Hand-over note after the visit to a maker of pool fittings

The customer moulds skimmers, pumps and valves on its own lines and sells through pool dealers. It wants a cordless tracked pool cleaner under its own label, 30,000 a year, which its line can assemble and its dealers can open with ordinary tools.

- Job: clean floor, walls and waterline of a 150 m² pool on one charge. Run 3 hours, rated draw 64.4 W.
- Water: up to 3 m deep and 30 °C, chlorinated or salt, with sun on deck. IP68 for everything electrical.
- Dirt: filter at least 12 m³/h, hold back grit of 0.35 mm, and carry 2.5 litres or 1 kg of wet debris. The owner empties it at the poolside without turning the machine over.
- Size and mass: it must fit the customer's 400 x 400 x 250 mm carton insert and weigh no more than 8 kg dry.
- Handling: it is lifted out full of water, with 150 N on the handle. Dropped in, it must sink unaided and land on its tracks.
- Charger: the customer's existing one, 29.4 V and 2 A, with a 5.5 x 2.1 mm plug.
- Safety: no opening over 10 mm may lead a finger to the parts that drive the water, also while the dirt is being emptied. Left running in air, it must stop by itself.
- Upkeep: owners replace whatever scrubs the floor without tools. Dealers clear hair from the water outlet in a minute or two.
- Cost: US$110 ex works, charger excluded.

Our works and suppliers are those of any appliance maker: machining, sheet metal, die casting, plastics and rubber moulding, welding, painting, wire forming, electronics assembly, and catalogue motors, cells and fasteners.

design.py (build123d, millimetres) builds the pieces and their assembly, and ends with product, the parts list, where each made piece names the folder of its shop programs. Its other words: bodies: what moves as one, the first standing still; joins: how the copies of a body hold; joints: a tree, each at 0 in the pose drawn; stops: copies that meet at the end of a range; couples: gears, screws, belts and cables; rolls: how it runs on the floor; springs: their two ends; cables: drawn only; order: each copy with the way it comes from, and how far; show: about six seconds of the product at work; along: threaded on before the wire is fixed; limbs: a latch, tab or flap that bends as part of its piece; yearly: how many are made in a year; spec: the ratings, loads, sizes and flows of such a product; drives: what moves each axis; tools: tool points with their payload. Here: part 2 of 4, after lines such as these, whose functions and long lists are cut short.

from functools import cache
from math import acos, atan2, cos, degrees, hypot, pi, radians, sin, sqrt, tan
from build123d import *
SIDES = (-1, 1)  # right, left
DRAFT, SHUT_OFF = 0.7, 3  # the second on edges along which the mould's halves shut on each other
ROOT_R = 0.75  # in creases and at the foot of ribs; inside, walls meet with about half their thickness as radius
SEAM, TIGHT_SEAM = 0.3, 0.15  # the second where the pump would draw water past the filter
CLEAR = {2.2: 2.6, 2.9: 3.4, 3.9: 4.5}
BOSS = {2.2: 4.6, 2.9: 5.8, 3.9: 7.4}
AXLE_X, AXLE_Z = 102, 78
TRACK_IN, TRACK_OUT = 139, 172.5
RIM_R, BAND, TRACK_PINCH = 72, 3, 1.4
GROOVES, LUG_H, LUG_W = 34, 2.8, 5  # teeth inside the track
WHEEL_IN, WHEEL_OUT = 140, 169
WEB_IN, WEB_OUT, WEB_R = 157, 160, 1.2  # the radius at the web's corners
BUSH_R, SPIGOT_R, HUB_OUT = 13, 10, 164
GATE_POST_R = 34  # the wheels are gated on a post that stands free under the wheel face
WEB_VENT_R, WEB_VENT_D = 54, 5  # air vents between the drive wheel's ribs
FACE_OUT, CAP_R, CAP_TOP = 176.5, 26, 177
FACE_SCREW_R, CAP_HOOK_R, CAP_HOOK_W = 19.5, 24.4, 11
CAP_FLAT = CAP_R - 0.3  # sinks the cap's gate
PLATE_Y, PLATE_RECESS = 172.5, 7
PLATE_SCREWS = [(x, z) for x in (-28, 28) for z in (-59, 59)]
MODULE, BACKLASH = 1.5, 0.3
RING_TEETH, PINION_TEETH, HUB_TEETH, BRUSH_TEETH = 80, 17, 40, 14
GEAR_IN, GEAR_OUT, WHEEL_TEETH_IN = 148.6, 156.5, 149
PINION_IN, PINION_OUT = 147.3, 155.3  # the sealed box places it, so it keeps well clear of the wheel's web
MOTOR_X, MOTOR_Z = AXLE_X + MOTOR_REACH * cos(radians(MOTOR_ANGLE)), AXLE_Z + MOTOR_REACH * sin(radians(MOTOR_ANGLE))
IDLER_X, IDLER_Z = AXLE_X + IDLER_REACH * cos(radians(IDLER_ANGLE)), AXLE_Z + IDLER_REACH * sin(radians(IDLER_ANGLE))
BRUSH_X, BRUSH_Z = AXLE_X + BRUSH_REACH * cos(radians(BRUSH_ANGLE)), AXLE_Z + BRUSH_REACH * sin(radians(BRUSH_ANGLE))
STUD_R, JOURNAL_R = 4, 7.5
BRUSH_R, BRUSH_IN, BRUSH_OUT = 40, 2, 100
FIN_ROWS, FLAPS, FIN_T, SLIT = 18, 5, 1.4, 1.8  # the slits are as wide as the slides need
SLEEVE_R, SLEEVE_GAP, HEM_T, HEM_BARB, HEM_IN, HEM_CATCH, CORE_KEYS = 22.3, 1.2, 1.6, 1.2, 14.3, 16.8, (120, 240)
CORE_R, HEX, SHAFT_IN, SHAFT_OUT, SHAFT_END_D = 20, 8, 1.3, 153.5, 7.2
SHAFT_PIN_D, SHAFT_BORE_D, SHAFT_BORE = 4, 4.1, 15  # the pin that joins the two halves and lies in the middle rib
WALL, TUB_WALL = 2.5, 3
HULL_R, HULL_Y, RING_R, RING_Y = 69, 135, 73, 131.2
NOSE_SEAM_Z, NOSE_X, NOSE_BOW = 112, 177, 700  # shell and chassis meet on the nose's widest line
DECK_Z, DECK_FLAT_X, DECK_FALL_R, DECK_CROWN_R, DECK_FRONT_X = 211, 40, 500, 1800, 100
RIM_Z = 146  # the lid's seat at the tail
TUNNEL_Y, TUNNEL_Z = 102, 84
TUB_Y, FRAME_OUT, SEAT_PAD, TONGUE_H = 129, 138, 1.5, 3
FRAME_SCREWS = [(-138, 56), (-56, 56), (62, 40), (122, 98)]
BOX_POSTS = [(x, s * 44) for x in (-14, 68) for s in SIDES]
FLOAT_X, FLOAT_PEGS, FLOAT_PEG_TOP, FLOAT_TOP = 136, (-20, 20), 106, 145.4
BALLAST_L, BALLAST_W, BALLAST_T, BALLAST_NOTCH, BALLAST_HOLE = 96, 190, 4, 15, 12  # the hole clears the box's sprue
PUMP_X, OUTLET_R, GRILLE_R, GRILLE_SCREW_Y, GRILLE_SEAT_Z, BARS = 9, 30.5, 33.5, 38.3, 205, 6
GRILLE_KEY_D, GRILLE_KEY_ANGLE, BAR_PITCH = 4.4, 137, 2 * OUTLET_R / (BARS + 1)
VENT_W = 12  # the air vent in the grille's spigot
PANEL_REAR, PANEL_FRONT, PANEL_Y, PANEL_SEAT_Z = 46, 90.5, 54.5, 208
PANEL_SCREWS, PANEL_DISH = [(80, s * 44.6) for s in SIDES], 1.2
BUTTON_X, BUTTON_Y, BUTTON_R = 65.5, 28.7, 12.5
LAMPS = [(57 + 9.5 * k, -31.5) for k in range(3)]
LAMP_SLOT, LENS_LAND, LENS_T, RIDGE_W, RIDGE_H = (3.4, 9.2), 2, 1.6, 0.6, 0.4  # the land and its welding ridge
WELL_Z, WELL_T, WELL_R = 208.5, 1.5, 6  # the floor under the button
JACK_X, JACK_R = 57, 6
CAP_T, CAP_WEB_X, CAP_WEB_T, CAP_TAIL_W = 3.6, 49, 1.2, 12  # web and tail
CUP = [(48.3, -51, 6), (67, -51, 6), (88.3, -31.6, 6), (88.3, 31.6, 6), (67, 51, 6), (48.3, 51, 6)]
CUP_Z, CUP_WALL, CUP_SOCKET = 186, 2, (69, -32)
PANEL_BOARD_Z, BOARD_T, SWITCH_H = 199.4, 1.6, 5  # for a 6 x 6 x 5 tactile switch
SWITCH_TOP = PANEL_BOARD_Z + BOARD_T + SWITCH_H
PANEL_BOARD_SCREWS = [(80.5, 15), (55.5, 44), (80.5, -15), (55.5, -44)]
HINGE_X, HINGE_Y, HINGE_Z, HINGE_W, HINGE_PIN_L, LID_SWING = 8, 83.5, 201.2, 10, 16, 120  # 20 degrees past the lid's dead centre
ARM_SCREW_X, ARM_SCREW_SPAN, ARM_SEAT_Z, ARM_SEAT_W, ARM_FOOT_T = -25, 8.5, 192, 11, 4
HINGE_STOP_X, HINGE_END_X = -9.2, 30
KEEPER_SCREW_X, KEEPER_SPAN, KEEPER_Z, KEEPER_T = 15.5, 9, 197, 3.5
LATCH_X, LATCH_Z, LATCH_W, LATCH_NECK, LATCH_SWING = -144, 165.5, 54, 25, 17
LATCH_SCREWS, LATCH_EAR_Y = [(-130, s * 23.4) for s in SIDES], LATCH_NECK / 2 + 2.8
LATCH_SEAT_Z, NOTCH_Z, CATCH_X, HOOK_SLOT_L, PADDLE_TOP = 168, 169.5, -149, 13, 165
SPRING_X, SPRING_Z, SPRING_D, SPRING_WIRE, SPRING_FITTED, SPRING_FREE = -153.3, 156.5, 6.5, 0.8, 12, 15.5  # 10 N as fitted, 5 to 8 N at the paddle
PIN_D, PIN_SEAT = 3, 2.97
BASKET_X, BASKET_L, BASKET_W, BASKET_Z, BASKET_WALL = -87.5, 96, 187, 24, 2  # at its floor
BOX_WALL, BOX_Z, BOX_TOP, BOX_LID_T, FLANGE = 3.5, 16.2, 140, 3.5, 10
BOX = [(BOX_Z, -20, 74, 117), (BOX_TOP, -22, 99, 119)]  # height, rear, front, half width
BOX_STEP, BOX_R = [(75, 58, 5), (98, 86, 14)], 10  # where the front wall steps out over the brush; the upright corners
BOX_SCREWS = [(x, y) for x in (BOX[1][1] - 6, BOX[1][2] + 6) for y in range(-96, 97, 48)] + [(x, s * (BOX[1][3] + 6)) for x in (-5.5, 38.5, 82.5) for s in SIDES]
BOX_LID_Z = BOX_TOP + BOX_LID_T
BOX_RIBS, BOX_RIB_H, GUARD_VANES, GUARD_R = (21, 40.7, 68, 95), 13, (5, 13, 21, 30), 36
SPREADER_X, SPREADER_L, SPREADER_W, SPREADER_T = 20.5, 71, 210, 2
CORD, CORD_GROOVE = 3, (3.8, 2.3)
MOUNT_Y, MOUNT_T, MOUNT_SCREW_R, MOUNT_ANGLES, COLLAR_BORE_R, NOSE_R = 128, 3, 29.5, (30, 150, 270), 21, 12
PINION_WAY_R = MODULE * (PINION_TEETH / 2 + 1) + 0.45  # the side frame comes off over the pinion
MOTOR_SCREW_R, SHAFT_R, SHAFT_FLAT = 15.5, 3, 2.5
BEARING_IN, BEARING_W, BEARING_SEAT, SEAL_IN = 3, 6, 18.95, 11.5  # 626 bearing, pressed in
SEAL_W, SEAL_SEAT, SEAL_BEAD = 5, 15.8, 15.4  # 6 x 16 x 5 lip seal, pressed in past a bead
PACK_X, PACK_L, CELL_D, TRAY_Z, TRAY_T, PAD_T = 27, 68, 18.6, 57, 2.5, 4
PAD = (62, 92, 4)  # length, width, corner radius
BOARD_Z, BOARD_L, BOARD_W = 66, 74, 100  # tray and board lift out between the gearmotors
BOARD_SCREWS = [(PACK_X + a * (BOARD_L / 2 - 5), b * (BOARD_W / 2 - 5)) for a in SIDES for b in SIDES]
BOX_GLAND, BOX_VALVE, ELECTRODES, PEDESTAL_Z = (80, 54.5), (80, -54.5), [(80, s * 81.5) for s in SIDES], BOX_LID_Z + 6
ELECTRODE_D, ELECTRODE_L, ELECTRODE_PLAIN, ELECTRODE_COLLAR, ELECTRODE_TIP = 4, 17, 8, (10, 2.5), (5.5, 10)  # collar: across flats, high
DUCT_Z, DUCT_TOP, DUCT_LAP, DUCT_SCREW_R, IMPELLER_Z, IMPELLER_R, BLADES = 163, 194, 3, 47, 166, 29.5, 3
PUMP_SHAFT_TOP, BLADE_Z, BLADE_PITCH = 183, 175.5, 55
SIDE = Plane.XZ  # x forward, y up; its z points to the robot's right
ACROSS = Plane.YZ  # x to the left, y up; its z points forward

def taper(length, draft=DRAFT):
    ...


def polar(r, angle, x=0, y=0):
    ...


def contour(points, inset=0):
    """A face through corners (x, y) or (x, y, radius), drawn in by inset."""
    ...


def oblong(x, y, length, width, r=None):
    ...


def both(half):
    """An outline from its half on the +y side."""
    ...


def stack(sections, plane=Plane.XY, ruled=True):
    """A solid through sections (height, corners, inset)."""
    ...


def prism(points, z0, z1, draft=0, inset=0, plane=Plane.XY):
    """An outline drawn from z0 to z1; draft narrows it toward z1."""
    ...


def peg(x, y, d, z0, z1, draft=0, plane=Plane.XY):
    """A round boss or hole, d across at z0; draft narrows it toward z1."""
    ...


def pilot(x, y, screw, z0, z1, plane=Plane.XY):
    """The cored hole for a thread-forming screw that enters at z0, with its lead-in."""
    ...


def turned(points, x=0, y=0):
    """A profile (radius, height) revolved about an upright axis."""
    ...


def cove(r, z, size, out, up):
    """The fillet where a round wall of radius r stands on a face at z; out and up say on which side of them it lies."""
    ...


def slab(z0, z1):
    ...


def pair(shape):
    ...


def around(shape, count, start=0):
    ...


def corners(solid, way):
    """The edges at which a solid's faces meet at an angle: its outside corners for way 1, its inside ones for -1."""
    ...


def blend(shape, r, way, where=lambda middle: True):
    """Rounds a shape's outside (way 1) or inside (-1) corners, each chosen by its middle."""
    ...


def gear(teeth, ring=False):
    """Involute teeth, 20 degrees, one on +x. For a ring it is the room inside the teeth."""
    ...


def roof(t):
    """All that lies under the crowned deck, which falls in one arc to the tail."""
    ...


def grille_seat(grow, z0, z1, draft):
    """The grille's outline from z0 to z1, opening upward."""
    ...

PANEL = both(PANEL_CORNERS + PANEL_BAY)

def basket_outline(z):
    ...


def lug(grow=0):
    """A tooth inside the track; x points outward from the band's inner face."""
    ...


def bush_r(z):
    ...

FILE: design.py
def wheel(driven):
    """The rim has its draft from the web."""
    grooves = around(Pos(RIM_R, 0) * stack([(WHEEL_IN - 1, lug(0.3), -0.2), (WEB_OUT, lug(0.3), 0), (WHEEL_OUT + 1, lug(0.3), -0.1)]), GROOVES)
    bore = [(bush_r(WHEEL_IN) + 0.7, WHEEL_IN + 0.3), (bush_r(WHEEL_IN) + 0.2, WHEEL_IN + 0.8), (BUSH_R + 0.2, HUB_OUT - 0.3)]
    ring_r, hub_r, ring_pitch = MODULE * (RING_TEETH / 2 + 1.25) + 2.2, MODULE * HUB_TEETH / 2, MODULE * RING_TEETH / 2
    with BuildPart() as part:
        add(turned([*bore, (15.6, HUB_OUT - 0.3), (15.7, WEB_OUT, WEB_R), (67.4, WEB_OUT, WEB_R), (67.5, WHEEL_OUT), (RIM_R - 0.1, WHEEL_OUT), (RIM_R, WEB_OUT),
            (RIM_R - 0.2, WHEEL_IN), (67.7, WHEEL_IN), (67.5, WEB_IN, WEB_R), (16, WEB_IN, WEB_R), (15.8, WHEEL_IN + 0.3)]))
        add(grooves, mode=Mode.SUBTRACT)
        add(around(prism(oblong(42, 0, 53, 1.8), WEB_OUT, HUB_OUT - 0.5, 1), 6))
        add(around(peg(FACE_SCREW_R, 0, BOSS[2.9] + 0.3, WEB_OUT, WHEEL_OUT, 1), 3, 30))
        add(around(pilot(FACE_SCREW_R, 0, 2.9, WHEEL_OUT, WEB_OUT + 0.3), 3, 30), mode=Mode.SUBTRACT)
        add(peg(GATE_POST_R, 0, 4, WEB_OUT, WHEEL_OUT, 1))
        if not driven:
            add(around(prism([(31, -10, 4), (54, -23, 5), (58, 0, 30), (54, 23, 5), (31, 10, 4)], WEB_IN - 1, WEB_OUT + 1), 6, 30), mode=Mode.SUBTRACT)
        else:  # the web keeps the small gears on their pins; its vents let out the air behind the wheel face
            with Locations((0, 0, WEB_OUT)), PolarLocations(WEB_VENT_R, 6, 30):
                Hole(WEB_VENT_D / 2, WEB_OUT - WEB_IN)
            with BuildSketch(Plane.XY.offset(WEB_IN)):
                Circle(ring_r)
                add(gear(RING_TEETH, ring=True), mode=Mode.SUBTRACT)
                add(gear(HUB_TEETH))
                Circle(hub_r - 4.4, mode=Mode.SUBTRACT)
            extrude(amount=WHEEL_TEETH_IN - WEB_IN)
            add([cove(ring_r, WEB_IN, WEB_R, 1, -1), cove(hub_r - 4.4, WEB_IN, WEB_R, -1, -1)])
            add(turned([(hub_r - 1, WHEEL_TEETH_IN), (ring_pitch + 1, WHEEL_TEETH_IN), (ring_pitch - 2, WHEEL_TEETH_IN + 1), (hub_r + 2, WHEEL_TEETH_IN + 1)]),
                mode=Mode.SUBTRACT)  # bevels lead the teeth into mesh
    return part.part


@cache
def make_drive_wheel():
    return wheel(True)


@cache
def make_rear_wheel():
    return wheel(False)


@cache
def make_wheel_face():
    floor = WHEEL_OUT + 2
    with BuildPart() as face:
        add(turned([(11, WHEEL_OUT), (CAP_R + 2.4, WHEEL_OUT), (CAP_R + 2.6, FACE_OUT - 3.8), (60, FACE_OUT - 2.2), (69.2, FACE_OUT - 5.2), (69.3, WHEEL_OUT),
            (RIM_R - 0.4, WHEEL_OUT), (RIM_R - 0.5, TRACK_OUT, 0.8), (60.5, FACE_OUT, 6), (CAP_R + 0.4, FACE_OUT - 1.5, 0.5), (CAP_R + 0.3, floor), (11, floor)]))
        with Locations((0, 0, floor)), PolarLocations(FACE_SCREW_R, 3, 30):
            Hole(CLEAR[2.9] / 2)
        add(around(cap_sector(CAP_HOOK_R - 2.6, CAP_HOOK_R + 0.1, WHEEL_OUT - 1, floor + 1, CAP_HOOK_W + 1), 3, 90), mode=Mode.SUBTRACT)
    return face.part


def cap_sector(r0, r1, z0, z1, width):
    return turned([(r0, z0), (r1, z0), (r1, z1), (r0, z1)]) & prism(oblong(30, 0, 40, width), z0, z1)


def notch_back(z):
    """A point on the inner face of the cap's notches."""
    return CAP_HOOK_R - 0.15 - taper(z - WHEEL_OUT + 0.3, SHUT_OFF), z


def cap_notches():
    low, high = WHEEL_OUT - 0.3, CAP_TOP + 1
    notch = turned([notch_back(low), (CAP_R + 1, low), (CAP_R + 1 + taper(high - low, SHUT_OFF), high), notch_back(high)])
    return around(notch & prism(oblong(30, 0, 40, CAP_HOOK_W + 2), high, low, SHUT_OFF), 3, 90)


@cache
def make_hub_cap():
    """Three hooks snap under the wheel face; the notches over them let the mould's steel through."""
    r, floor = CAP_HOOK_R, WHEEL_OUT + 2
    hook = turned([(r - 1.15, WHEEL_OUT - 2.6), (r - 0.3, WHEEL_OUT - 2.6), (r + 0.6, WHEEL_OUT - 0.5), (r + 0.6, WHEEL_OUT - 0.05), (r - 0.1, WHEEL_OUT - 0.05),
        notch_back(CAP_TOP - 2.5), (r - 1.5, CAP_TOP - 2.5)])
    with BuildPart() as cap:
        with BuildSketch(SIDE):
            with BuildLine():
                TangentArc((0, CAP_TOP), (CAP_R - 0.1, CAP_TOP - 1.8), tangent=(1, 0))
                Polyline((CAP_R - 0.1, CAP_TOP - 1.8), (CAP_R, floor), (CAP_R - 1.5, floor), (CAP_R - 1.6, CAP_TOP - 3.3), (22, CAP_TOP - 3.1), (14, CAP_TOP - 2.3),
                    (0, CAP_TOP - 2), (0, CAP_TOP))
            make_face()
        revolve(axis=Axis.Z)
        add([*cap_notches(), prism(oblong(0, -CAP_FLAT - 1, 12, 2), floor, CAP_TOP, -1)], mode=Mode.SUBTRACT)
        add(around(hook & prism(oblong(30, 0, 40, CAP_HOOK_W - 1), WHEEL_OUT - 3, CAP_TOP, -DRAFT), 3, 90))
    return cap.part


def spigot_r(z):
    return SPIGOT_R + taper(HUB_OUT - z, 0.55)


@cache
def make_wheel_bush():
    with BuildPart() as bush:
        add(turned([(spigot_r(FRAME_OUT) + 0.1 + ROOT_R, FRAME_OUT), (18, FRAME_OUT), (18, WHEEL_IN), (bush_r(WHEEL_IN), WHEEL_IN), (BUSH_R, HUB_OUT - 0.6), (BUSH_R - 0.5, HUB_OUT),
            (SPIGOT_R + 0.1, HUB_OUT), (spigot_r(FRAME_OUT) + 0.1, FRAME_OUT + ROOT_R)]))
        with Locations((0, 0, FRAME_OUT)), PolarLocations(17.5, 2):
            Box(5, 5.3, 6, mode=Mode.SUBTRACT)  # for the frame's lugs
    return bush.part


@cache
def make_retaining_disc():
    with BuildPart() as disc:
        with BuildSketch(Plane.XY.offset(HUB_OUT)):
            Circle(15.6)
            Circle(CLEAR[3.9] / 2, mode=Mode.SUBTRACT)
        extrude(amount=2.5)
        add(around(peg(5.8, 0, 2.4, HUB_OUT, HUB_OUT - 2.4, 2), 2))
    return disc.part


def d_shape(r, flat):
    return Face(Wire([Edge.make_three_point_arc((flat, sqrt(r * r - flat * flat)), (-r, 0), (flat, -sqrt(r * r - flat * flat))),
        Edge.make_line((flat, -sqrt(r * r - flat * flat)), (flat, sqrt(r * r - flat * flat)))]))


def pinion_bore():
    return Pos(0, 0, PINION_IN) * d_shape(SHAFT_R + 0.04, SHAFT_FLAT + 0.04)


@cache
def make_pinion():
    """Sintered, since the flat bears about 110 MPa at the motor's peak. It is bonded against the flat's shoulder."""
    with BuildPart() as pinion:
        with BuildSketch(Plane.XY.offset(PINION_IN)):
            add(gear(PINION_TEETH))
        extrude(amount=PINION_OUT - PINION_IN)
        extrude(pinion_bore(), amount=PINION_OUT - PINION_IN, dir=(0, 0, 1), mode=Mode.SUBTRACT)
        add(peg(0, 0, 2 * SHAFT_R + 1.6, PINION_IN, PINION_IN + 0.4, 45), mode=Mode.SUBTRACT)
    return pinion.part


@cache
def make_idler_gear():
    with BuildPart() as idler:
        with BuildSketch(Plane.XY.offset(GEAR_IN)):
            add(gear(BRUSH_TEETH))
            Circle(STUD_R + 1.2, mode=Mode.SUBTRACT)
        extrude(amount=GEAR_OUT - GEAR_IN)
        chamfer([e for e in idler.edges().filter_by(GeomType.CIRCLE) if e.is_closed], 0.4)
    return idler.part


def hexagon(across):
    return [polar(across / sqrt(3), 60 * k) for k in range(6)]


@cache
def make_brush_gear():
    """Its journal runs in the side frame. The hexagon carries the torque; middle rib and wheel keep shaft and gear together."""
    with BuildPart() as part:
        with BuildSketch(Plane.XY.offset(GEAR_IN)):
            add(gear(BRUSH_TEETH))
        extrude(amount=GEAR_OUT - GEAR_IN)
        add(turned([(0, HULL_Y), (JOURNAL_R - 0.6, HULL_Y), (JOURNAL_R - 0.12, HULL_Y + 0.6), (JOURNAL_R, GEAR_IN), (0, GEAR_IN)]))
        add(stack([(z, hexagon(HEX + play), 0) for z, play in ((HULL_Y, 1.1), (HULL_Y + 0.5, 0.25), (GEAR_IN, -0.08), (SHAFT_OUT, -0.08))]), mode=Mode.SUBTRACT)
    return part.part


@cache
def make_brush_shaft():
    with BuildPart() as shaft:
        with BuildSketch(Plane.XY.offset(SHAFT_IN)):
            RegularPolygon(HEX / 2, 6, major_radius=False)
        extrude(amount=SHAFT_OUT - SHAFT_IN)
        r, c, bore = SHAFT_END_D / 2, 1.5, SHAFT_BORE_D / 2
        add(turned([(0, SHAFT_IN), (r, SHAFT_IN), (r + c, SHAFT_IN + c), (r + c, SHAFT_OUT - c), (r, SHAFT_OUT), (0, SHAFT_OUT)]), mode=Mode.INTERSECT)
        add(turned([(0, SHAFT_IN), (bore + 0.4, SHAFT_IN), (bore, SHAFT_IN + 0.4), (bore, SHAFT_IN + SHAFT_BORE), (0, SHAFT_IN + SHAFT_BORE + bore * tan(radians(20)))]),
            mode=Mode.SUBTRACT)
    return shaft.part


def core_r(z):
    return CORE_R - taper(z - (BRUSH_IN + BRUSH_OUT) / 2)


def hem_slot():
    """The core's channel, on +x, for the sleeve's two hems."""
    mouth = SLEEVE_GAP / 2 + HEM_T
    return both([(CORE_R + 2, mouth), (HEM_CATCH + 0.1, mouth), (HEM_CATCH + 0.1, mouth + HEM_BARB + 0.1), (HEM_IN - 0.3, mouth + HEM_BARB + 0.1)])


@cache
def make_brush_core():
    """A tube on a web, drafted both ways from it."""
    mid, ends = (BRUSH_IN + BRUSH_OUT) / 2, (BRUSH_IN, BRUSH_OUT)
    half = [(6.4, 22), (6.7, 1.1), (CORE_R - 2.9, 1.1), (core_r(BRUSH_OUT) - 1.5, BRUSH_OUT - mid), (core_r(BRUSH_OUT), BRUSH_OUT - mid)]
    with BuildPart() as core:
        add(turned([(0, mid + 22), *((r, mid + z) for r, z in half), (CORE_R, mid), *((r, mid - z) for r, z in half[::-1]), (0, mid - 22)]))
        add([Rot(0, 0, a) * prism(oblong(CORE_R, 0, 2.6, 2.6), mid, z, 0.6) for z in ends for a in CORE_KEYS])
        add([k for z in (mid - 20, mid + 20) for k in around(prism(oblong(12, 0, 12.4, 1.6), mid, z, 0.55), 3, 60)])
        add([prism(oblong(HEM_IN + 0.8, 0, 7, 11.8), mid, z, 0.55) for z in ends])
        add([prism(outline, mid, z, -0.55) for z in ends for outline in (hexagon(HEX + 0.1), hem_slot())], mode=Mode.SUBTRACT)
        add([peg(0, 0, 11, mid + s * 22, mid + s * 20, 35) for s in SIDES], mode=Mode.SUBTRACT)  # lead the shaft in
    return core.part


def sleeve_gap():
    return prism(oblong(CORE_R, 0, 20, SLEEVE_GAP), BRUSH_IN - 1, BRUSH_OUT + 1)


@cache
def make_brush_sleeve():
    """Open along one side, where two barbed hems hook into the core: a worn or fouled one is peeled off in place, without a tool."""
    pitch, mid = (BRUSH_OUT - BRUSH_IN) / FLAPS, (BRUSH_IN + BRUSH_OUT) / 2
    root, side = SLEEVE_R - 0.5, SLEEVE_GAP / 2 + HEM_T
    fin = prism([(root, -FIN_T / 2 - 0.2), (BRUSH_R, 0.2 - FIN_T / 2), (BRUSH_R, FIN_T / 2 - 0.2), (root, FIN_T / 2 + 0.2)], BRUSH_IN, BRUSH_OUT)
    slit = lambda k: prism(oblong(BRUSH_R, 0, 20, 4), BRUSH_IN + k * pitch - SLIT / 2, BRUSH_IN + k * pitch + SLIT / 2)
    hems = both([(CORE_R + 1, side), (HEM_CATCH, side), (HEM_CATCH, side + HEM_BARB), (HEM_CATCH - 0.6, side + HEM_BARB), (HEM_IN, side - 0.4)])
    with BuildPart() as sleeve:
        add(turned([(core_r(BRUSH_IN) - 0.45, BRUSH_IN), (SLEEVE_R, BRUSH_IN), (SLEEVE_R, BRUSH_OUT), (core_r(BRUSH_OUT) - 0.45, BRUSH_OUT), (CORE_R - 0.45, mid)]))
        add(prism(hems, BRUSH_IN, BRUSH_OUT))
        add([sleeve_gap(), *(Rot(0, 0, a) * prism(oblong(CORE_R, 0, 2.6, 2.6), BRUSH_IN, BRUSH_OUT) for a in CORE_KEYS)], mode=Mode.SUBTRACT)
        add(around(fin.cut(*(slit(k) for k in range(1, FLAPS))), FIN_ROWS // 2, 360 / FIN_ROWS))
        add(around(fin.cut(*(slit(k + 0.5) for k in range(FLAPS))), FIN_ROWS // 2)[1:])  # the seam takes one row's place, so a finger reaches it
    return sleeve.part


def frame_tongue():
    """Reaches under the shell's edge and shuts the slit that its draft leaves."""
    r, path = HULL_R - WALL - TIGHT_SEAM, lambda r: oblong(0, 0, 2 * (AXLE_X + r), 2 * r, r)
    above_seam = [(-200, SEAM), (0, SEAM), (0, NOSE_SEAM_Z - AXLE_Z + SEAM), (200, NOSE_SEAM_Z - AXLE_Z + SEAM), (200, 100), (-200, 100)]
    band = prism(path(r), HULL_Y, HULL_Y - TONGUE_H) - prism(path(r - 2), HULL_Y, HULL_Y - TONGUE_H)
    return band & prism(above_seam, HULL_Y, HULL_Y - TONGUE_H)


@cache
def make_side_frame_right():
    """Its origin lies midway between the axles; only its edge shows."""
    motor, idler, brush = ((x, z - AXLE_Z) for x, z in ((MOTOR_X, MOTOR_Z), (IDLER_X, IDLER_Z), (BRUSH_X, BRUSH_Z)))
    spigot = turned([(0, FRAME_OUT), (spigot_r(FRAME_OUT), FRAME_OUT), (SPIGOT_R, HUB_OUT - 0.6), (SPIGOT_R - 0.5, HUB_OUT), (0, HUB_OUT)])
    hollow = turned([(0, HULL_Y), (7.8, HULL_Y), (7.5, HUB_OUT - 2.6), (3.7, HUB_OUT - 2.6), (3.6, HUB_OUT - 13), (0, HUB_OUT - 13)])
    stud = turned([(0, FRAME_OUT), (6.8, FRAME_OUT), (6.7, GEAR_IN - 0.3), (STUD_R + 1, GEAR_IN - 0.3), (STUD_R + 0.92, GEAR_OUT - 0.5), (STUD_R + 0.5, GEAR_OUT),
        (0, GEAR_OUT)], *idler)
    spokes = [Pos(x, 0) * rib for x, angles in ((-AXLE_X, range(0, 360, 45)), (AXLE_X, (-15, 20, 90, 115, 190, 245))) for a in angles
        for rib in [Rot(0, 0, a) * prism(oblong(41, 0, 43, 1.8), FRAME_OUT, FRAME_OUT + 6, 1)]]
    with BuildPart() as frame:
        with BuildSketch(Plane.XY.offset(HULL_Y)):
            SlotCenterToCenter(2 * AXLE_X, 2 * RING_R + 1)
        extrude(amount=FRAME_OUT - HULL_Y)
        add(frame_tongue())
        add([Pos(x, 0) * spigot for x in (-AXLE_X, AXLE_X)] +
            [stud, peg(*brush, 2 * JOURNAL_R + 5.6, FRAME_OUT, GEAR_IN - 0.3, 1)])
        add(spokes + [turned([(61.6, FRAME_OUT), (63.6, FRAME_OUT), (63.5, FRAME_OUT + 6), (61.7, FRAME_OUT + 6)], x) for x in (-AXLE_X, AXLE_X)])
        add([peg(x, z - AXLE_Z, 9.4, FRAME_OUT, FRAME_OUT + SEAT_PAD, 3) for x, z in FRAME_SCREWS])
        add([prism(oblong(0, z, 44, 1.8), FRAME_OUT, FRAME_OUT + 10, 1) for z in (-46, 0, 46)])
        fillet([e for e in corners(frame.part, -1) if abs(e.center().Z - FRAME_OUT) < 0.01], ROOT_R)
        add([prism(oblong(x + s * 16.7, 0, 2.8, 5), FRAME_OUT, WHEEL_IN - 0.2, 1) for x in (-AXLE_X, AXLE_X) for s in SIDES])  # lugs for the bushes
        add(peg(*motor, 2 * PINION_WAY_R + 2.8, FRAME_OUT, FRAME_OUT + 4, 1))
        add([Pos(x, 0) * hollow for x in (-AXLE_X, AXLE_X)] + [peg(*idler, 8, HULL_Y, GEAR_IN - 2.8, 1), peg(*idler, 5, HULL_Y, GEAR_OUT - 2.5, 1)], mode=Mode.SUBTRACT)
        add([peg(*brush, 2 * JOURNAL_R + 0.15, HULL_Y, GEAR_IN, -0.55), peg(*motor, 2 * PINION_WAY_R, HULL_Y, FRAME_OUT + 7, 0.55),
            peg(*motor, 2 * PINION_WAY_R + 1.2, HULL_Y, HULL_Y + 0.7, 45)], mode=Mode.SUBTRACT)
        add([pilot(x, 0, 3.9, HUB_OUT, HUB_OUT - 11.2) for x in (-AXLE_X, AXLE_X)] +
            [peg(x + s * 5.8, 0, 2.6, HUB_OUT - 3, HUB_OUT) for x in (-AXLE_X, AXLE_X) for s in SIDES], mode=Mode.SUBTRACT)
        add([peg(x, z, CLEAR[3.9], HULL_Y, FRAME_OUT + SEAT_PAD) for x, z in PLATE_SCREWS + [(x, z - AXLE_Z) for x, z in FRAME_SCREWS]], mode=Mode.SUBTRACT)
    return frame.part


@cache
def make_side_frame_left():
    with BuildPart() as frame:
        add(mirror(make_side_frame_right(), Plane.XZ, mode=Mode.PRIVATE))
    return frame.part

@cache
def make_side_plate():
    dish = [(-34, -47, 6), (34, -47, 6), (19, 0, 84), (34, 47, 6), (-34, 47, 6), (-19, 0, 84)]
    with BuildPart() as plate:
        with BuildSketch(Plane.XY.offset(PLATE_Y)):
            Rectangle(2 * (AXLE_X - 21), 2 * (RIM_R - 0.6))
            with Locations((-AXLE_X, 0), (AXLE_X, 0)):
                Circle(RIM_R + 0.8, mode=Mode.SUBTRACT)
        extrude(amount=-WALL)
        add(prism(dish, PLATE_Y - 1, PLATE_Y - PLATE_RECESS - WALL, 12, -WALL + 0.1))
        add(prism(dish, PLATE_Y, PLATE_Y - PLATE_RECESS, 12), mode=Mode.SUBTRACT)
        fillet(corners(plate.part, -1), WALL / 2)
        add([peg(x, z, BOSS[3.9], FRAME_OUT, PLATE_Y - 1, -0.55) for x, z in PLATE_SCREWS])
        add([prism(oblong(0, z, 2 * PLATE_SCREWS[2][0], 1.2), PLATE_Y - 10, PLATE_Y - 1, -1) for z in (PLATE_SCREWS[0][1], PLATE_SCREWS[1][1])])
        add([pilot(x, z, 3.9, FRAME_OUT, PLATE_Y - 5) for x, z in PLATE_SCREWS], mode=Mode.SUBTRACT)
    return plate.part


# Sealed box and pump


def box_outline(rear, front, half):
    return oblong((rear + front) / 2, 0, front - rear, 2 * half, BOX_R)


BOX_RIM = box_outline(*BOX[1][1:])


def box_body(t):
    (low, rear, front, half), (high, top_rear, top_front, top_half) = BOX
    top = high + (t + 1 if t else 0)
    side = prism([(rear, low), (front, low), *BOX_STEP, (top_front, top), (top_rear, top)], -130, 130, inset=t, plane=SIDE)
    across = prism([(-half, low - 5), (half, low - 5), (top_half, top + 5), (-top_half, top + 5)], -50, 130, inset=t, plane=ACROSS)
    return blend(side & across, BOX_R - t, 1, lambda p: low + t + 1 < p.Z < high - 1)


def mount_screws():
    return [polar(MOUNT_SCREW_R, a, MOTOR_X, MOTOR_Z) for a in MOUNT_ANGLES]


def collar_holes():
    """On the right side."""
    bore = [peg(MOTOR_X, MOTOR_Z, 2 * COLLAR_BORE_R + 0.2, MOUNT_Y, 112, 0.55, SIDE), peg(MOTOR_X, MOTOR_Z, 2 * COLLAR_BORE_R + 5.2, MOUNT_Y, MOUNT_Y - 1.55, plane=SIDE)]
    return bore + [pilot(x, z, 2.9, MOUNT_Y, MOUNT_Y - 10.8, SIDE) for x, z in mount_screws()]


def cord_ring(z0, z1, width):
    middle = -1.6 + BOX_WALL - CORD_GROOVE[0] / 2
    return prism(BOX_RIM, z0, z1, inset=middle - width / 2) - prism(BOX_RIM, z0, z1, inset=middle + width / 2)


@cache
def make_motor_box():
    _, rear, front, half = BOX[1]
    bosses = [b for x, z in mount_screws() for b in pair(peg(x, z, 6.4, MOUNT_Y, 114, -DRAFT, SIDE))]
    bosses += [peg(x, y, 6, BOX_TOP - 11, BOX_TOP - 1, -2) for x, y in BOX_SCREWS if abs(y) < half]
    bosses += [b for x, y in BOX_SCREWS if y > half for b in pair(prism([(x - 2.7, half - 2), (x + 2.7, half - 2), (x + 2.55, y + 3, 2.4), (x - 2.55, y + 3, 2.4)],
        BOX_TOP - 11, BOX_TOP - 1, -0.6))]
    ribs = [stack([(BOX_TOP - 3, oblong(x + s * 3, y, 10, 2.4), 0), (z, oblong(x - s * 0.5, y, 4.5, 1.2), 0)]) for x, s, z in ((rear, -1, 76), (front, 1, 92))
        for y in (-72, -24, 24, 72)]
    inside = [peg(x, y, 7.2, TRAY_Z, BOX_Z, -0.55) for x, y in BOX_POSTS] + [prism(oblong(PACK_X, s * (5.5 * CELL_D + 1.7), 50, 1.8), BOX_Z + 14, BOX_Z, -1) for s in SIDES]
    inside += [prism(oblong(PACK_X + s * (PACK_L / 2 + 1.3), 0, 1.8, 60), BOX_Z + 14, BOX_Z, -1) for s in SIDES]
    with BuildPart() as box:
        add(box_body(0))
        add(stack([(BOX_TOP - 5.6, BOX_RIM, 1), (BOX_TOP - 3, BOX_RIM, -FLANGE), (BOX_TOP, BOX_RIM, -FLANGE)]))
        add(pair(peg(MOTOR_X, MOTOR_Z, 2 * COLLAR_BORE_R + 8.4, MOUNT_Y, 114, -DRAFT, SIDE)))  # the motors' collars
        fillet(corners(box.part, -1), 1.5)
        add(bosses + ribs)
        add(blend(box_body(BOX_WALL), BOX_WALL / 2, 1, lambda p: p.Z < TRAY_Z).cut(*inside), mode=Mode.SUBTRACT)
        add([h for hole in collar_holes() for h in pair(hole)] + [cord_ring(BOX_TOP - CORD_GROOVE[1], BOX_TOP + 1, CORD_GROOVE[0])], mode=Mode.SUBTRACT)
        add([pilot(x, y, 2.9, BOX_TOP, BOX_TOP - 11.5) for x, y in BOX_SCREWS], mode=Mode.SUBTRACT)
        add([h for x, y in BOX_POSTS for h in (pilot(x, y, 2.9, TRAY_Z, TRAY_Z - 11.2), pilot(x, y, 3.9, BOX_Z, TRAY_Z - 13.7))], mode=Mode.SUBTRACT)
    return box.part


@cache
def make_box_gasket():
    middle = -1.6 + BOX_WALL - CORD_GROOVE[0] / 2
    path = Pos(0, 0, BOX_TOP - CORD_GROOVE[1] / 2) * contour(BOX_RIM, middle).outer_wire()
    with BuildPart() as gasket:
        with BuildSketch(Plane(path @ 0, z_dir=path % 0)):
            Circle(CORD / 2)
        sweep(path=path)
    return gasket.part


def shaft_way(face, seals):
    """The profile through a wall for a motor's shaft: the seat of a 626 bearing, a shoulder, and the straight seat of its lip seals; both are machined."""
    b, s = face + BEARING_IN, face + SEAL_IN
    heel = s + SEAL_W * seals
    return [(0, face), (10, face), (BEARING_SEAT / 2, face + 0.5), (BEARING_SEAT / 2, b + BEARING_W), (6.1, b + BEARING_W), (6, s), (SEAL_SEAT / 2, s),
        (SEAL_SEAT / 2, heel + 0.05), (SEAL_BEAD / 2, heel + 0.05), (SEAL_BEAD / 2, heel + 0.45), (8.3, heel + 1), (0, heel + 1)]


def duct_screws():
    return [polar(DUCT_SCREW_R, a, PUMP_X) for a in (0, 120, 240)]


PUMP_BEARING_Z, PUMP_SEAL_Z = BOX_TOP + BEARING_IN, BOX_TOP + SEAL_IN


def pump_screws():
    return [polar(MOTOR_SCREW_R, 45 + 90 * k, PUMP_X) for k in range(4)]


def box_rib(y):
    """Across the lid's short span, for 3 m of water."""
    rear, front, top = BOX[1][1] - 1, BOX[1][2] + 0.5, BOX_LID_Z + BOX_RIB_H
    profile = [(rear, BOX_LID_Z), (front, BOX_LID_Z), (front, BOX_LID_Z + 4), (front - 36, top), (rear + 18, top), (rear, BOX_LID_Z + 6)]
    return prism(profile, -y - 2, -y + 2, plane=SIDE) & prism(oblong((rear + front) / 2, y, front - rear - 0.2, 2.6, 1.2), BOX_LID_Z, top, DRAFT)


def guard_vanes():
    """Under the duct's mouth; with the ribs they leave no gap over 9 for a finger."""
    places = [(PUMP_X + a * sqrt(GUARD_R**2 - y * y), b * y) for y in GUARD_VANES for a in SIDES for b in SIDES]
    return [prism(oblong(x, y, 6, 1.4), DUCT_Z - SEAM, BOX_LID_Z, -0.55) for x, y in places]


@cache
def make_box_lid():
    s = PUMP_SEAL_Z
    with BuildPart() as lid:
        add(prism(BOX_RIM, BOX_TOP, BOX_LID_Z, 1, -FLANGE))
        add(prism(BOX_RIM, BOX_TOP, BOX_TOP - 3, 2, BOX_WALL + 0.3) - prism(BOX_RIM, BOX_TOP, BOX_TOP - 3, -2, BOX_WALL + 2.5))  # pilot lip
        add([box_rib(side * y) for y in BOX_RIBS for side in SIDES] + guard_vanes())
        add(turned([(0, BOX_LID_Z), (12.3, BOX_LID_Z), (12.15, s - 0.5), (10.85, s + 1), (10.65, s + 11), (0, s + 11)], PUMP_X))
        add([peg(x, y, BOSS[2.9], DUCT_Z, BOX_LID_Z, -1) for x, y in duct_screws()])
        add([peg(x, y, 12.2, PEDESTAL_Z, BOX_LID_Z, -2) for x, y in ELECTRODES])  # water runs off them, and the ribs part the film between
        add(turned(shaft_way(BOX_TOP, 2), PUMP_X), mode=Mode.SUBTRACT)
        add([pilot(x, y, 2.9, DUCT_Z, BOX_LID_Z + 0.5) for x, y in duct_screws()], mode=Mode.SUBTRACT)
        add([hole for x, y in ELECTRODES for hole in (peg(x, y, 4.2, BOX_TOP, PEDESTAL_Z, -0.55), peg(x, y, 7.9, PEDESTAL_Z, PEDESTAL_Z - 1.15))], mode=Mode.SUBTRACT)
        with Locations((0, 0, BOX_LID_Z)):
            with Locations(*BOX_SCREWS, *pump_screws()):
                Hole(CLEAR[2.9] / 2, BOX_LID_T)
            with Locations(BOX_GLAND, BOX_VALVE):
                Hole(6.1, BOX_LID_T)
    return lid.part


SPREADER_HOLES = [(PUMP_X, 0, 12.2), *((x, y, CLEAR[2.9]) for x, y in pump_screws())]


@cache
def make_heat_spreader():
    """Between the pump motor and the lid, on thermal tape: it passes 0.55 W/K to the water, so the motor stays near 45 C in a 30 C pool."""
    with BuildPart() as plate:
        with BuildSketch():
            with Locations((SPREADER_X, 0)):
                RectangleRounded(SPREADER_L, SPREADER_W, 6)
            for x, y, d in SPREADER_HOLES:
                with Locations((x, y)):
                    Circle(d / 2, mode=Mode.SUBTRACT)
        extrude(amount=SPREADER_T)
    return plate.part


MOUNT_BEARING_Z, MOUNT_SEAL_Z = MOUNT_Y + BEARING_IN, MOUNT_Y + SEAL_IN


@cache
def make_motor_mount():
    s, top = MOUNT_SEAL_Z, MOUNT_Y + MOUNT_T
    with BuildPart() as mount:
        with BuildSketch(Plane.XY.offset(MOUNT_Y)):
            Circle(COLLAR_BORE_R + 4.2)
            with PolarLocations(MOUNT_SCREW_R - 3, 3, MOUNT_ANGLES[0]):
                SlotCenterToCenter(6, 8)
        extrude(amount=MOUNT_T)
        add(turned([(18.9, MOUNT_Y), (18.95, MOUNT_Y - 4), (COLLAR_BORE_R - 0.6, MOUNT_Y - 4), (COLLAR_BORE_R - 0.1, MOUNT_Y - 3.3), (COLLAR_BORE_R - 0.05, MOUNT_Y)]))
        add(turned([(0, top), (NOSE_R + 0.1, top), (NOSE_R - 0.02, s + 2), (NOSE_R - 1.2, s + 4), (NOSE_R - 1.3, s + 6), (0, s + 6)]))
        add(turned(shaft_way(MOUNT_Y, 1)), mode=Mode.SUBTRACT)
        with Locations((0, 0, top)):
            with PolarLocations(MOUNT_SCREW_R, 3, MOUNT_ANGLES[0]):
                Hole(CLEAR[2.9] / 2, MOUNT_T)
            with PolarLocations(MOTOR_SCREW_R, 3, 90):
                Hole(1.6, MOUNT_T)
    return mount.part


@cache
def make_mount_ring():
    """Grips the mount's nose and fills the side frame's hole, which is wide enough to pass the pinion."""
    low, high, r = HULL_Y - 1, FRAME_OUT + 3, PINION_WAY_R - 0.2
    with BuildPart() as filler:
        add(turned([(NOSE_R + 0.03, low), (r, low), (r, high), (NOSE_R - 0.05, high)]))
    return filler.part


@cache
def make_battery_tray():
    """Presses the pack down through its pad, and carries the main board."""
    with BuildPart() as tray:
        with BuildSketch(Plane.XY.offset(TRAY_Z)):
            with Locations((PACK_X, 0)):
                RectangleRounded(87.6, 2 * BOX_POSTS[1][1] + 12, 3)
                with GridLocations(1, 44, 1, 2):
                    RectangleRounded(40, 26, 5, mode=Mode.SUBTRACT)
            with Locations(*((x + (3 if x > PACK_X else -3), y) for x, y in BOX_POSTS)):
                SlotCenterToCenter(6, CLEAR[2.9], mode=Mode.SUBTRACT)
        extrude(amount=TRAY_T)
        add([peg(x, y, BOSS[2.9], BOARD_Z, TRAY_Z + 1, -1) for x, y in BOARD_SCREWS])
        add([prism(oblong(PACK_X + s * 32, 0, 1.5, BOARD_W - 10), TRAY_Z + 1, TRAY_Z + 5.5, 1) for s in SIDES])
        add([pilot(x, y, 2.9, BOARD_Z, TRAY_Z) for x, y in BOARD_SCREWS], mode=Mode.SUBTRACT)
    return tray.part


PACK_Z = BOX_Z + BOX_WALL
PACK_TOP = PACK_Z + CELL_D * (1 + cos(radians(30)))


@cache
def make_battery_pad():
    with BuildPart() as pad:
        with BuildSketch(Plane.XY.offset(TRAY_Z - PAD_T)):
            with Locations((PACK_X, 0)):
                RectangleRounded(*PAD)
        extrude(amount=PAD_T)
    return pad.part


@cache
def make_main_board():
    with BuildPart() as board:
        with BuildSketch():
            RectangleRounded(BOARD_L, BOARD_W, 3)
            with Locations(*((x - PACK_X, y) for x, y in BOARD_SCREWS)):
                Circle(1.6, mode=Mode.SUBTRACT)
        extrude(amount=BOARD_T)
    return board.part


def blade_section(r, thick, drop=0):
    """The blade where it crosses radius r; with drop, all that lies under its middle."""
    half, slope = 0.55 * r + 1, BLADE_PITCH / (2 * pi * r)
    rise, t = half * slope, thick * hypot(1, slope)
    points = [(-half, -rise - t / 2), (0, -t / 2 - 0.9), (half, rise - t / 2), (half, rise + t / 2), (0, t / 2 - 0.3), (-half, t / 2 - rise)]
    if drop:
        points = [(-half - taper(drop - rise, SHUT_OFF + 1), -drop), (half + taper(drop + rise, SHUT_OFF + 1), -drop), (half, rise), (0, -0.6), (-half, -rise)]
        return Plane.YZ.offset(r) * Wire([Edge.make_three_point_arc(*points[2:]), *Wire.make_polygon([points[4], *points[:3]], close=False).edges()])
    return Plane.YZ.offset(r) * Wire([Edge.make_three_point_arc(*points[:3]), Edge.make_line(*points[2:4]), Edge.make_three_point_arc(*points[3:]),
        Edge.make_line(points[5], points[0])])


def blade(drop=0):
    return Pos(0, 0, BLADE_Z) * Solid.make_loft([blade_section(r, t, drop) for r, t in ((8, 2), (17, 1.7), (31, 1.3))]).mirror(Plane.XZ)


@cache
def make_impeller():
    """At 2,800 rpm and a third of slip it moves 14.5 cubic metres an hour through the filter, for 23 W; with seals and bearing that is 0.105 N m.
    Under each blade the hub has its draft the other way."""
    top = PUMP_SHAFT_TOP + 2.5
    bore = [Pos(0, 0, z) * d_shape(SHAFT_R + play, SHAFT_FLAT + play).outer_wire() for z, play in ((IMPELLER_Z, 0.18), (PUMP_SHAFT_TOP, 0.02))]
    with BuildPart() as impeller:
        add(turned([(0, IMPELLER_Z), (10.65, IMPELLER_Z), (10.4, top, 1.5), (0, top)]))
        add([under - peg(0, 0, 20.7, top, IMPELLER_Z - 9, 0.8) for under in around(blade(20), BLADES)], mode=Mode.SUBTRACT)
        add(around(blade(), BLADES))
        add(peg(0, 0, 2 * IMPELLER_R, IMPELLER_Z - 5, top + 5), mode=Mode.INTERSECT)
        add([turned([(5.2, IMPELLER_Z), (8.5, IMPELLER_Z), (8.3, top - 2.5), (5.4, top - 2.5)]), Solid.make_loft(bore, True)], mode=Mode.SUBTRACT)
        add([peg(0, 0, 3.2, PUMP_SHAFT_TOP, top), peg(0, 0, 2 * SHAFT_R + 1.1, IMPELLER_Z, IMPELLER_Z + 0.5, 45)], mode=Mode.SUBTRACT)
    return impeller.part


@cache
def make_pump_duct():
    """Collars under its ears centre it on the posts, and its rim laps the grille's spigot."""
    r, rim = OUTLET_R, DUCT_TOP + DUCT_LAP
    with BuildPart() as duct:
        add(turned([(r + 10, DUCT_Z), (r + 10, DUCT_Z + 2.2), (r + 3.3, DUCT_Z + 2.2, 4.5), (r + 2.9, rim), (r + 2, rim), (r + 1.5, rim - 0.8), (r + 1.5, DUCT_TOP),
            (r, DUCT_TOP), (r + 0.35, DUCT_Z, 7.5)]))
        with BuildSketch(Plane.XY.offset(DUCT_Z)):
            with PolarLocations(DUCT_SCREW_R - 2, 3):
                SlotCenterToCenter(4, 10)
            with PolarLocations(DUCT_SCREW_R, 3):
                Circle(CLEAR[2.9] / 2, mode=Mode.SUBTRACT)
            Circle(r + 9, mode=Mode.SUBTRACT)
        extrude(amount=2.2)
        add(around(turned([(3, DUCT_Z), (3.05, DUCT_Z - 1.4), (3.5, DUCT_Z - 2), (4.5, DUCT_Z - 2), (4.6, DUCT_Z)], DUCT_SCREW_R), 3))
    return duct.part


@cache
def make_electrode():
    """A collar stud: M4 inside the box, a hexagon for the spanner, and a plain tip in the water."""
    r, (across, high), (tip, long) = ELECTRODE_D / 2, ELECTRODE_COLLAR, ELECTRODE_TIP
    with BuildPart() as electrode:
        add(turned([(0, -ELECTRODE_L), (r - 0.4, -ELECTRODE_L), (r, 0.4 - ELECTRODE_L), (r, 0), (tip / 2, 0), (tip / 2, high + long), (0, high + long)]))
        with BuildSketch():
            RegularPolygon(across / 2, 6, major_radius=False)
        extrude(amount=high)
    return electrode.part


@cache
def make_float():
    """High in the nose, it turns the robot onto its tracks as it sinks. It sits on two pegs, and the shell keeps it there."""
    with BuildPart() as foam:
        add(prism(oblong(FLOAT_X, 0, 22, 66, 6), TUNNEL_Z + TUB_WALL, FLOAT_TOP, 1.5))
        fillet(foam.faces().sort_by(Axis.Z)[-1].edges(), 4)
        add([peg(FLOAT_X, y, 3.9, TUNNEL_Z + TUB_WALL, FLOAT_PEG_TOP + 1, 1) for y in FLOAT_PEGS], mode=Mode.SUBTRACT)
    return foam.part


def ballast_outline():
    """About the middle of the box's posts, with a notch for each."""
    (x, y), end, half = BOX_POSTS[-1], BALLAST_L / 2, BALLAST_NOTCH / 2
    root = x - PACK_X - half
    quarter = [(end, y - half, 2), (root, y - half, 4), (root, y + half, 4), (end, y + half, 2), (end, BALLAST_W / 2, 6)]
    return both(quarter + [(-px, py, r) for px, py, r in quarter[::-1]])


@cache
def make_ballast():
    """The robot displaces 6.6 litres and keeps up to 0.3 of air in its hollows; with this plate under the sealed box it sinks, by about 0.25 kg."""
    with BuildPart() as plate:
        with BuildSketch():
            add(contour(ballast_outline()))
            Circle(BALLAST_HOLE / 2, mode=Mode.SUBTRACT)
        extrude(amount=BALLAST_T, dir=(0, 0, 1))
    return plate.part


# Outlet and panel


def air_vent():
    """A notch in the front of the grille's spigot, up to the deck's underside: the air in the hull leaves by the outlet as the robot sinks."""
    return prism(oblong(PUMP_X + OUTLET_R + 0.5, 0, 6, VENT_W), GRILLE_SEAT_Z - WALL, DUCT_TOP - 1, -SHUT_OFF)


@cache
def make_grille():
    bar = lambda x: prism([(x - 0.7, 213), (x + 0.7, 213), (x + 0.95, DUCT_TOP), (x - 0.95, DUCT_TOP)], -40, 40, plane=SIDE)
    with BuildPart() as grille:
        add([grille_seat(0, GRILLE_SEAT_Z, 213, 1), peg(PUMP_X, 0, 2 * GRILLE_R - 2, GRILLE_SEAT_Z, DUCT_TOP + DUCT_LAP + 1, 1),
            peg(PUMP_X, 0, 2 * OUTLET_R + 2.5, GRILLE_SEAT_Z, DUCT_TOP + SEAM, 0.55)])
        add(roof(0), mode=Mode.INTERSECT)
        add(peg(PUMP_X, 0, 2 * OUTLET_R + 0.3, 213, DUCT_TOP, DRAFT).cut(*(bar(PUMP_X + BAR_PITCH * (k - (BARS - 1) / 2)) for k in range(BARS))), mode=Mode.SUBTRACT)
        add([h for s in SIDES for h in (peg(PUMP_X, s * GRILLE_SCREW_Y, 7.4, GRILLE_SEAT_Z + 2, 213, -2), peg(PUMP_X, s * GRILLE_SCREW_Y, CLEAR[2.9], 200, 213))],
            mode=Mode.SUBTRACT)
        add(air_vent(), mode=Mode.SUBTRACT)
    return grille.part


def lamp_slots(play=0):
    return [oblong(x, y, LAMP_SLOT[0] - play, LAMP_SLOT[1] - play, (LAMP_SLOT[0] - play) / 2 - 0.1) for x, y in LAMPS]


LAMP_FIELD = oblong(*LAMPS[1], LAMPS[2][0] - LAMPS[0][0] + LAMP_SLOT[0], LAMP_SLOT[1], LAMP_SLOT[0] / 2)


def weld_ridge(outline, inset):
    """The energy director, drawn as moulded: ultrasound melts it into the panel's underside."""
    flank = lambda s: stack([(PANEL_SEAT_Z, outline, inset + s * RIDGE_W / 2), (PANEL_SEAT_Z + RIDGE_H, outline, inset + s * 0.05)])
    return flank(-1) - flank(1)


@cache
def make_panel():
    lip = prism(CUP, PANEL_SEAT_Z, PANEL_SEAT_Z - 1.2, 2, CUP_WALL + 0.15) - prism(CUP, PANEL_SEAT_Z, PANEL_SEAT_Z - 2, 0, CUP_WALL + 1.3)
    well = [(0, WELL_Z - WELL_T), (WELL_R, WELL_Z - WELL_T), (WELL_R, WELL_Z), (BUTTON_R + 0.5, WELL_Z), (BUTTON_R + 0.6, DECK_Z - 1.4), (BUTTON_R + 2.2, DECK_Z), (0, DECK_Z)]
    with BuildPart() as panel:
        add(prism(PANEL, PANEL_SEAT_Z, DECK_Z, 1))
        fillet(panel.faces().sort_by(Axis.Z)[-1].edges(), 0.6)
        add([peg(x, y, BOSS[2.2], PANEL_BOARD_Z + BOARD_T, PANEL_SEAT_Z, -1) for x, y in PANEL_BOARD_SCREWS])
        add(lip - [prism(oblong(JACK_X, 15, 32, 50), 200, 210), prism(oblong(*LAMPS[1], 31, 18), 200, 210)])  # locates the cup
        add(peg(BUTTON_X, BUTTON_Y, 2 * BUTTON_R + 4.4, PANEL_SEAT_Z, WELL_Z - WELL_T, 3))
        add(turned(well, BUTTON_X, BUTTON_Y), mode=Mode.SUBTRACT)
        add([prism(oblong(*LAMPS[1], 29, 13, 2.5), DECK_Z - 0.6, DECK_Z, -20), *(prism(slot, PANEL_SEAT_Z, DECK_Z) for slot in lamp_slots())], mode=Mode.SUBTRACT)
        add([peg(x, y, 9, DECK_Z, DECK_Z - PANEL_DISH, 50) for x, y in PANEL_SCREWS], mode=Mode.SUBTRACT)
        with Locations((0, 0, DECK_Z)):
            with Locations(*PANEL_SCREWS):
                Hole(CLEAR[2.9] / 2, DECK_Z - PANEL_SEAT_Z)
            with Locations((JACK_X, 0)):
                CounterBoreHole(4.1, 5.6, 0.9, DECK_Z - PANEL_SEAT_Z)  # for the socket's O-ring
        add([pilot(x, y, 2.2, PANEL_BOARD_Z + BOARD_T, PANEL_SEAT_Z + 0.3) for x, y in PANEL_BOARD_SCREWS], mode=Mode.SUBTRACT)
    return panel.part


@cache
def make_panel_cup():
    with BuildPart() as cup:
        add(prism(CUP, PANEL_SEAT_Z, CUP_Z, DRAFT))
        fillet(cup.faces().sort_by(Axis.Z)[0].edges(), 1.5 * CUP_WALL)
        add(prism(CUP, PANEL_SEAT_Z, CUP_Z + CUP_WALL, DRAFT, CUP_WALL), mode=Mode.SUBTRACT)
        fillet(corners(cup.part, -1), CUP_WALL / 2)
        add(weld_ridge(CUP, CUP_WALL / 2))
        with Locations((*CUP_SOCKET, CUP_Z + CUP_WALL)):
            Hole(6.1, CUP_WALL)
    return cup.part


PANEL_BOARD_NOTCH = oblong(JACK_X - 6, 0, 24, 12, 2)


@cache
def make_panel_board():
    with BuildPart() as board:
        add(prism(CUP, 0, BOARD_T, inset=CUP_WALL + 0.8))
        add([prism(PANEL_BOARD_NOTCH, 0, BOARD_T), *(peg(x, y, 2.4, 0, BOARD_T) for x, y in PANEL_BOARD_SCREWS)], mode=Mode.SUBTRACT)
    return board.part


@cache
def make_button():
    """A grommet: its neck is squeezed in the panel, and barb and water press its bead onto the well's floor.
    Only the middle gives: 3 m of water push it with 1 N, and it takes 6 N to work the switch."""
    r, under, tip = BUTTON_R, WELL_Z - WELL_T, SWITCH_TOP + 0.4
    plunger = [(0, tip), (1.8, tip), (2, DECK_Z - 0.4), (WELL_R - 1.8, DECK_Z - 0.4), (WELL_R - 1.6, under - 1.6)]
    neck = [(WELL_R - 0.3, under - 1.6), (WELL_R + 1, under - 0.5), (WELL_R + 1, under), (WELL_R + 0.3, under), (WELL_R + 0.3, WELL_Z)]
    bead = [(WELL_R + 1, WELL_Z), (WELL_R + 1.4, WELL_Z - 0.4), (WELL_R + 2, WELL_Z - 0.4), (WELL_R + 2.4, WELL_Z)]
    with BuildPart() as button:
        add(turned([*plunger, *neck, *bead, (r + 0.2, WELL_Z), (r, DECK_Z + 0.5, 0.8), (7.5, DECK_Z + 0.2), (6, DECK_Z + 1, 1), (0, DECK_Z + 1)]))
    return button.part


@cache
def make_lamp_lens():
    with BuildPart() as lens:
        add([prism(LAMP_FIELD, PANEL_SEAT_Z - LENS_T, PANEL_SEAT_Z, inset=-LENS_LAND), weld_ridge(LAMP_FIELD, -LENS_LAND / 2)])
        add([prism(lamp, PANEL_SEAT_Z, DECK_Z + 0.2, 2) for lamp in lamp_slots(0.2)])
    return lens.part


@cache
def make_port_cap():
    """A rubber cap over the charging socket, with a tab to pull it by. It grips the socket's flange and bore, and folds back on a web; its barbed tail stays in the shell."""
    top, under, half = DECK_Z + CAP_T, PANEL_SEAT_Z - WALL, CAP_TAIL_W / 2
    tail = [(half, DECK_Z), (half, under), (half + 1.5, under), (half + 1.5, under - 0.8), (half - 1.5, under - 5)]
    with BuildPart() as cap:
        add(prism(oblong(JACK_X - 2.25, 0, 19.5, 21, 2), DECK_Z, top, 3))
        add(stack([(top, [(JACK_X - 7, -7), (JACK_X + 5.6, -7.5), (JACK_X + 5.6, 7.5), (JACK_X - 7, 7)], 0),
            (DECK_Z + 7, [(JACK_X - 1, -5), (JACK_X + 5.4, -4), (JACK_X + 5.4, 4), (JACK_X - 1, 5)], 0)]))
        add([peg(JACK_X, 0, 2 * JACK_R - 0.4, DECK_Z, DECK_Z + 2), prism(oblong(CAP_WEB_X, 0, 1.6, 30), DECK_Z, top - CAP_WEB_T, 3)], mode=Mode.SUBTRACT)
        add(turned([(1.2, DECK_Z + 2), (1.2, DECK_Z - 2), (2.5, DECK_Z - 2), (3.1, DECK_Z - 1), (3.1, DECK_Z + 2)], JACK_X))  # plug
        add(prism(tail + [(-y, z) for y, z in tail[::-1]], PANEL_REAR, PANEL_REAR + 1.8, plane=ACROSS))
    return cap.part


# Hinges and latch


def arm_holes():
    return [peg(ARM_SCREW_X, d * ARM_SCREW_SPAN, CLEAR[2.9], ARM_SEAT_Z + 1, ARM_SEAT_Z - ARM_FOOT_T, 0.55) for d in SIDES]


@cache
def make_hinge_arm():
    """A swan neck about the pin, so that it passes under the deck's edge. With the lid open, the leg's face lies flat on the shell's stop."""
    at = lambda r, a: polar(r, a, HINGE_X, HINGE_Z)
    end, r0, r1, leg, flange = 180 + LID_SWING, 29, 35, 6.2, 1.9
    beside = lambda r, t: polar(t, end + 90, *at(r, end))
    neck = [(ARM_SCREW_X + 4.5, ARM_SEAT_Z), (ARM_SCREW_X - 3, ARM_SEAT_Z), (ARM_SCREW_X - 3, ARM_SEAT_Z - 3), (*at(r1 + 0.6, 210), 10),
        *((*at(r1 + 0.9, a), 24) for a in (234, 260, 286)), (*beside(r1 - 0.5, leg), 3), beside(14, leg), beside(0, 3), at(0, end), (*at(r0, end), 2),
        *((*at(r0 + 0.7, a), 20) for a in (284, 260, 234)), (*at(r0 + 0.4, 210), 10)]
    pocket = [at(r1 - flange, 205), *((*at(r1 + 0.8 - flange, a), 22) for a in (218, 238, 260, 286)), (*beside(r1 - 0.5 - flange, leg - flange), 1),
        (*beside(13, leg - flange), 0.5), (*beside(13, flange), 0.5), (*beside(r0 + flange, flange), 2), *((*at(r0 + 0.6 + flange, a), 22) for a in (284, 260, 238, 218)),
        at(r0 + flange, 205)]
    foot = oblong(ARM_SCREW_X, ARM_SEAT_Z - ARM_FOOT_T / 2 + 0.5, ARM_SEAT_W, ARM_FOOT_T + 1)
    with BuildPart() as arm:
        add([prism(neck, 0, s * HINGE_W / 2, 0.55, plane=SIDE) for s in SIDES])
        add([peg(HINGE_X, HINGE_Z, 6.6, 0, s * HINGE_W / 2, 1, SIDE) for s in SIDES])
        add([prism(foot, 0, s * (ARM_SCREW_SPAN + 3.6), 0.55, plane=SIDE) & slab(100, ARM_SEAT_Z) for s in SIDES])
        add([prism(pocket, s * HINGE_W / 2, s * 1.5, 1, plane=SIDE) & slab(100, ARM_SEAT_Z - ARM_FOOT_T - 0.2) for s in SIDES], mode=Mode.SUBTRACT)
        add([peg(HINGE_X, HINGE_Z, PIN_SEAT, -HINGE_W, HINGE_W, plane=SIDE), *arm_holes()], mode=Mode.SUBTRACT)
    return arm.part


@cache
def make_hinge_keeper():
    """Its two lugs shut the notches that the pin lies in; its heel bears on the shell's ribs."""
    rear = HINGE_X - 3.5
    with BuildPart() as keeper:
        add(prism(oblong((rear + HINGE_END_X) / 2, 0, HINGE_END_X - rear, 2 * KEEPER_SPAN + 7, 2), KEEPER_Z, KEEPER_Z - KEEPER_T, 1))
        add(prism(oblong(HINGE_X, 0, 27, HINGE_W + 0.8), KEEPER_Z, KEEPER_Z - KEEPER_T, -1), mode=Mode.SUBTRACT)
        add([peg(KEEPER_SCREW_X, d * KEEPER_SPAN, CLEAR[2.9], KEEPER_Z, KEEPER_Z - KEEPER_T, -1) for d in SIDES], mode=Mode.SUBTRACT)
        add([prism(oblong(HINGE_X, d * (HINGE_W / 2 + 1.7), PIN_D, 2.4), KEEPER_Z, HINGE_Z - PIN_D / 2 - 0.1, 1) for d in SIDES])
    return keeper.part


@cache
def make_latch_base():
    x, low = LATCH_SCREWS[0][0], LATCH_SEAT_Z - 3
    with BuildPart() as base:
        with BuildSketch(Plane.XY.offset(low)):
            with Locations((x - 2, 0)):
                RectangleRounded(14, LATCH_W + 4, 5)
            with Locations(*LATCH_SCREWS):
                Circle(CLEAR[2.9] / 2, mode=Mode.SUBTRACT)
        extrude(amount=3)
        add([prism(oblong(LATCH_X + 6.8, s * LATCH_EAR_Y, 20.2, 5, 1), LATCH_SEAT_Z, LATCH_Z - 3.8, DRAFT) for s in SIDES])  # run past the screws, against creep
        seat = [(LATCH_X - 1.7, LATCH_SEAT_Z + 1), (LATCH_X - 1.6, LATCH_Z - 1.6, 1.55), (LATCH_X + 1.6, LATCH_Z - 1.6, 1.55), (LATCH_X + 1.7, LATCH_SEAT_Z + 1)]
        add(prism(seat, -LATCH_EAR_Y - 1, LATCH_EAR_Y + 1, plane=SIDE), mode=Mode.SUBTRACT)
    return base.part

@cache
def make_latch_lever():
    """Lifting the paddle swings the hook back from under the shell's bar. At rest a shutter covers the hook's slot."""
    low, bar, top = SPRING_Z - 3, RIM_Z - WALL, PADDLE_TOP
    neck = [(LATCH_X + 7.5, LATCH_SEAT_Z - 3), (LATCH_X, LATCH_SEAT_Z - 3), (CATCH_X - 0.5, SPRING_Z), (-159, SPRING_Z), (-159, low), (CATCH_X - 3.3, low),
        (CATCH_X - 3.3, bar - 5.5), (CATCH_X - 1.2, bar - 5.5), (CATCH_X + 2, bar - 1.4), (CATCH_X + 2, bar - 0.5), (CATCH_X - 0.3, bar - 0.5), (CATCH_X - 0.3, low - 2),
        (LATCH_X + 1.6, LATCH_SEAT_Z - 5.8), (LATCH_X + 7.5, LATCH_SEAT_Z - 5.4)]
    paddle = [(-158, low), (-158, top, 1), (-167, top - 0.5, 2.2), (-167.5, top - 4.5, 1.4), (-161.4, top - 3.5, 1), (-161.4, low)]
    shutter = oblong(CATCH_X - HOOK_SLOT_L / 2 - 1.75, RIM_Z + TIGHT_SEAM + 1, HOOK_SLOT_L - 0.5, 2)
    with BuildPart() as lever:
        add([prism(outline, 0, s * width / 2, 0.55, plane=SIDE) for outline, width in ((neck, LATCH_NECK), (paddle, LATCH_W), (shutter, LATCH_NECK + 4)) for s in SIDES])
        add([peg(LATCH_X, LATCH_Z, 7, 0, s * LATCH_NECK / 2, 0.55, SIDE) for s in SIDES])
        add(peg(SPRING_X, 0, 4.4, SPRING_Z - 0.5, SPRING_Z + 2, 8))
        add(peg(LATCH_X, LATCH_Z, PIN_SEAT, -LATCH_W, LATCH_W, plane=SIDE), mode=Mode.SUBTRACT)
    return lever.part


@cache
def make_latch_spring():
    with BuildPart() as spring:
        with BuildSketch():
            Circle(SPRING_D / 2)
            Circle(SPRING_D / 2 - SPRING_WIRE, mode=Mode.SUBTRACT)
        extrude(amount=SPRING_FITTED)
    return spring.part


# Basket and flaps


def basket_body(t):
    return stack([(z, basket_outline(z), t) for z in (BASKET_Z + t, 190 + t)])


def basket_wall(k, t=0):
    """The plane of wall k (front, left, rear, right) at the basket's floor, t under its outer face; z points outward."""
    reach = (BASKET_W if k % 2 else BASKET_L) / 2 - t
    return Plane(Pos(BASKET_X, 0, BASKET_Z) * Rot(0, 0, 90 * k) * Pos(reach, 0) * Rot(0, DRAFT, 0) * ACROSS.location)
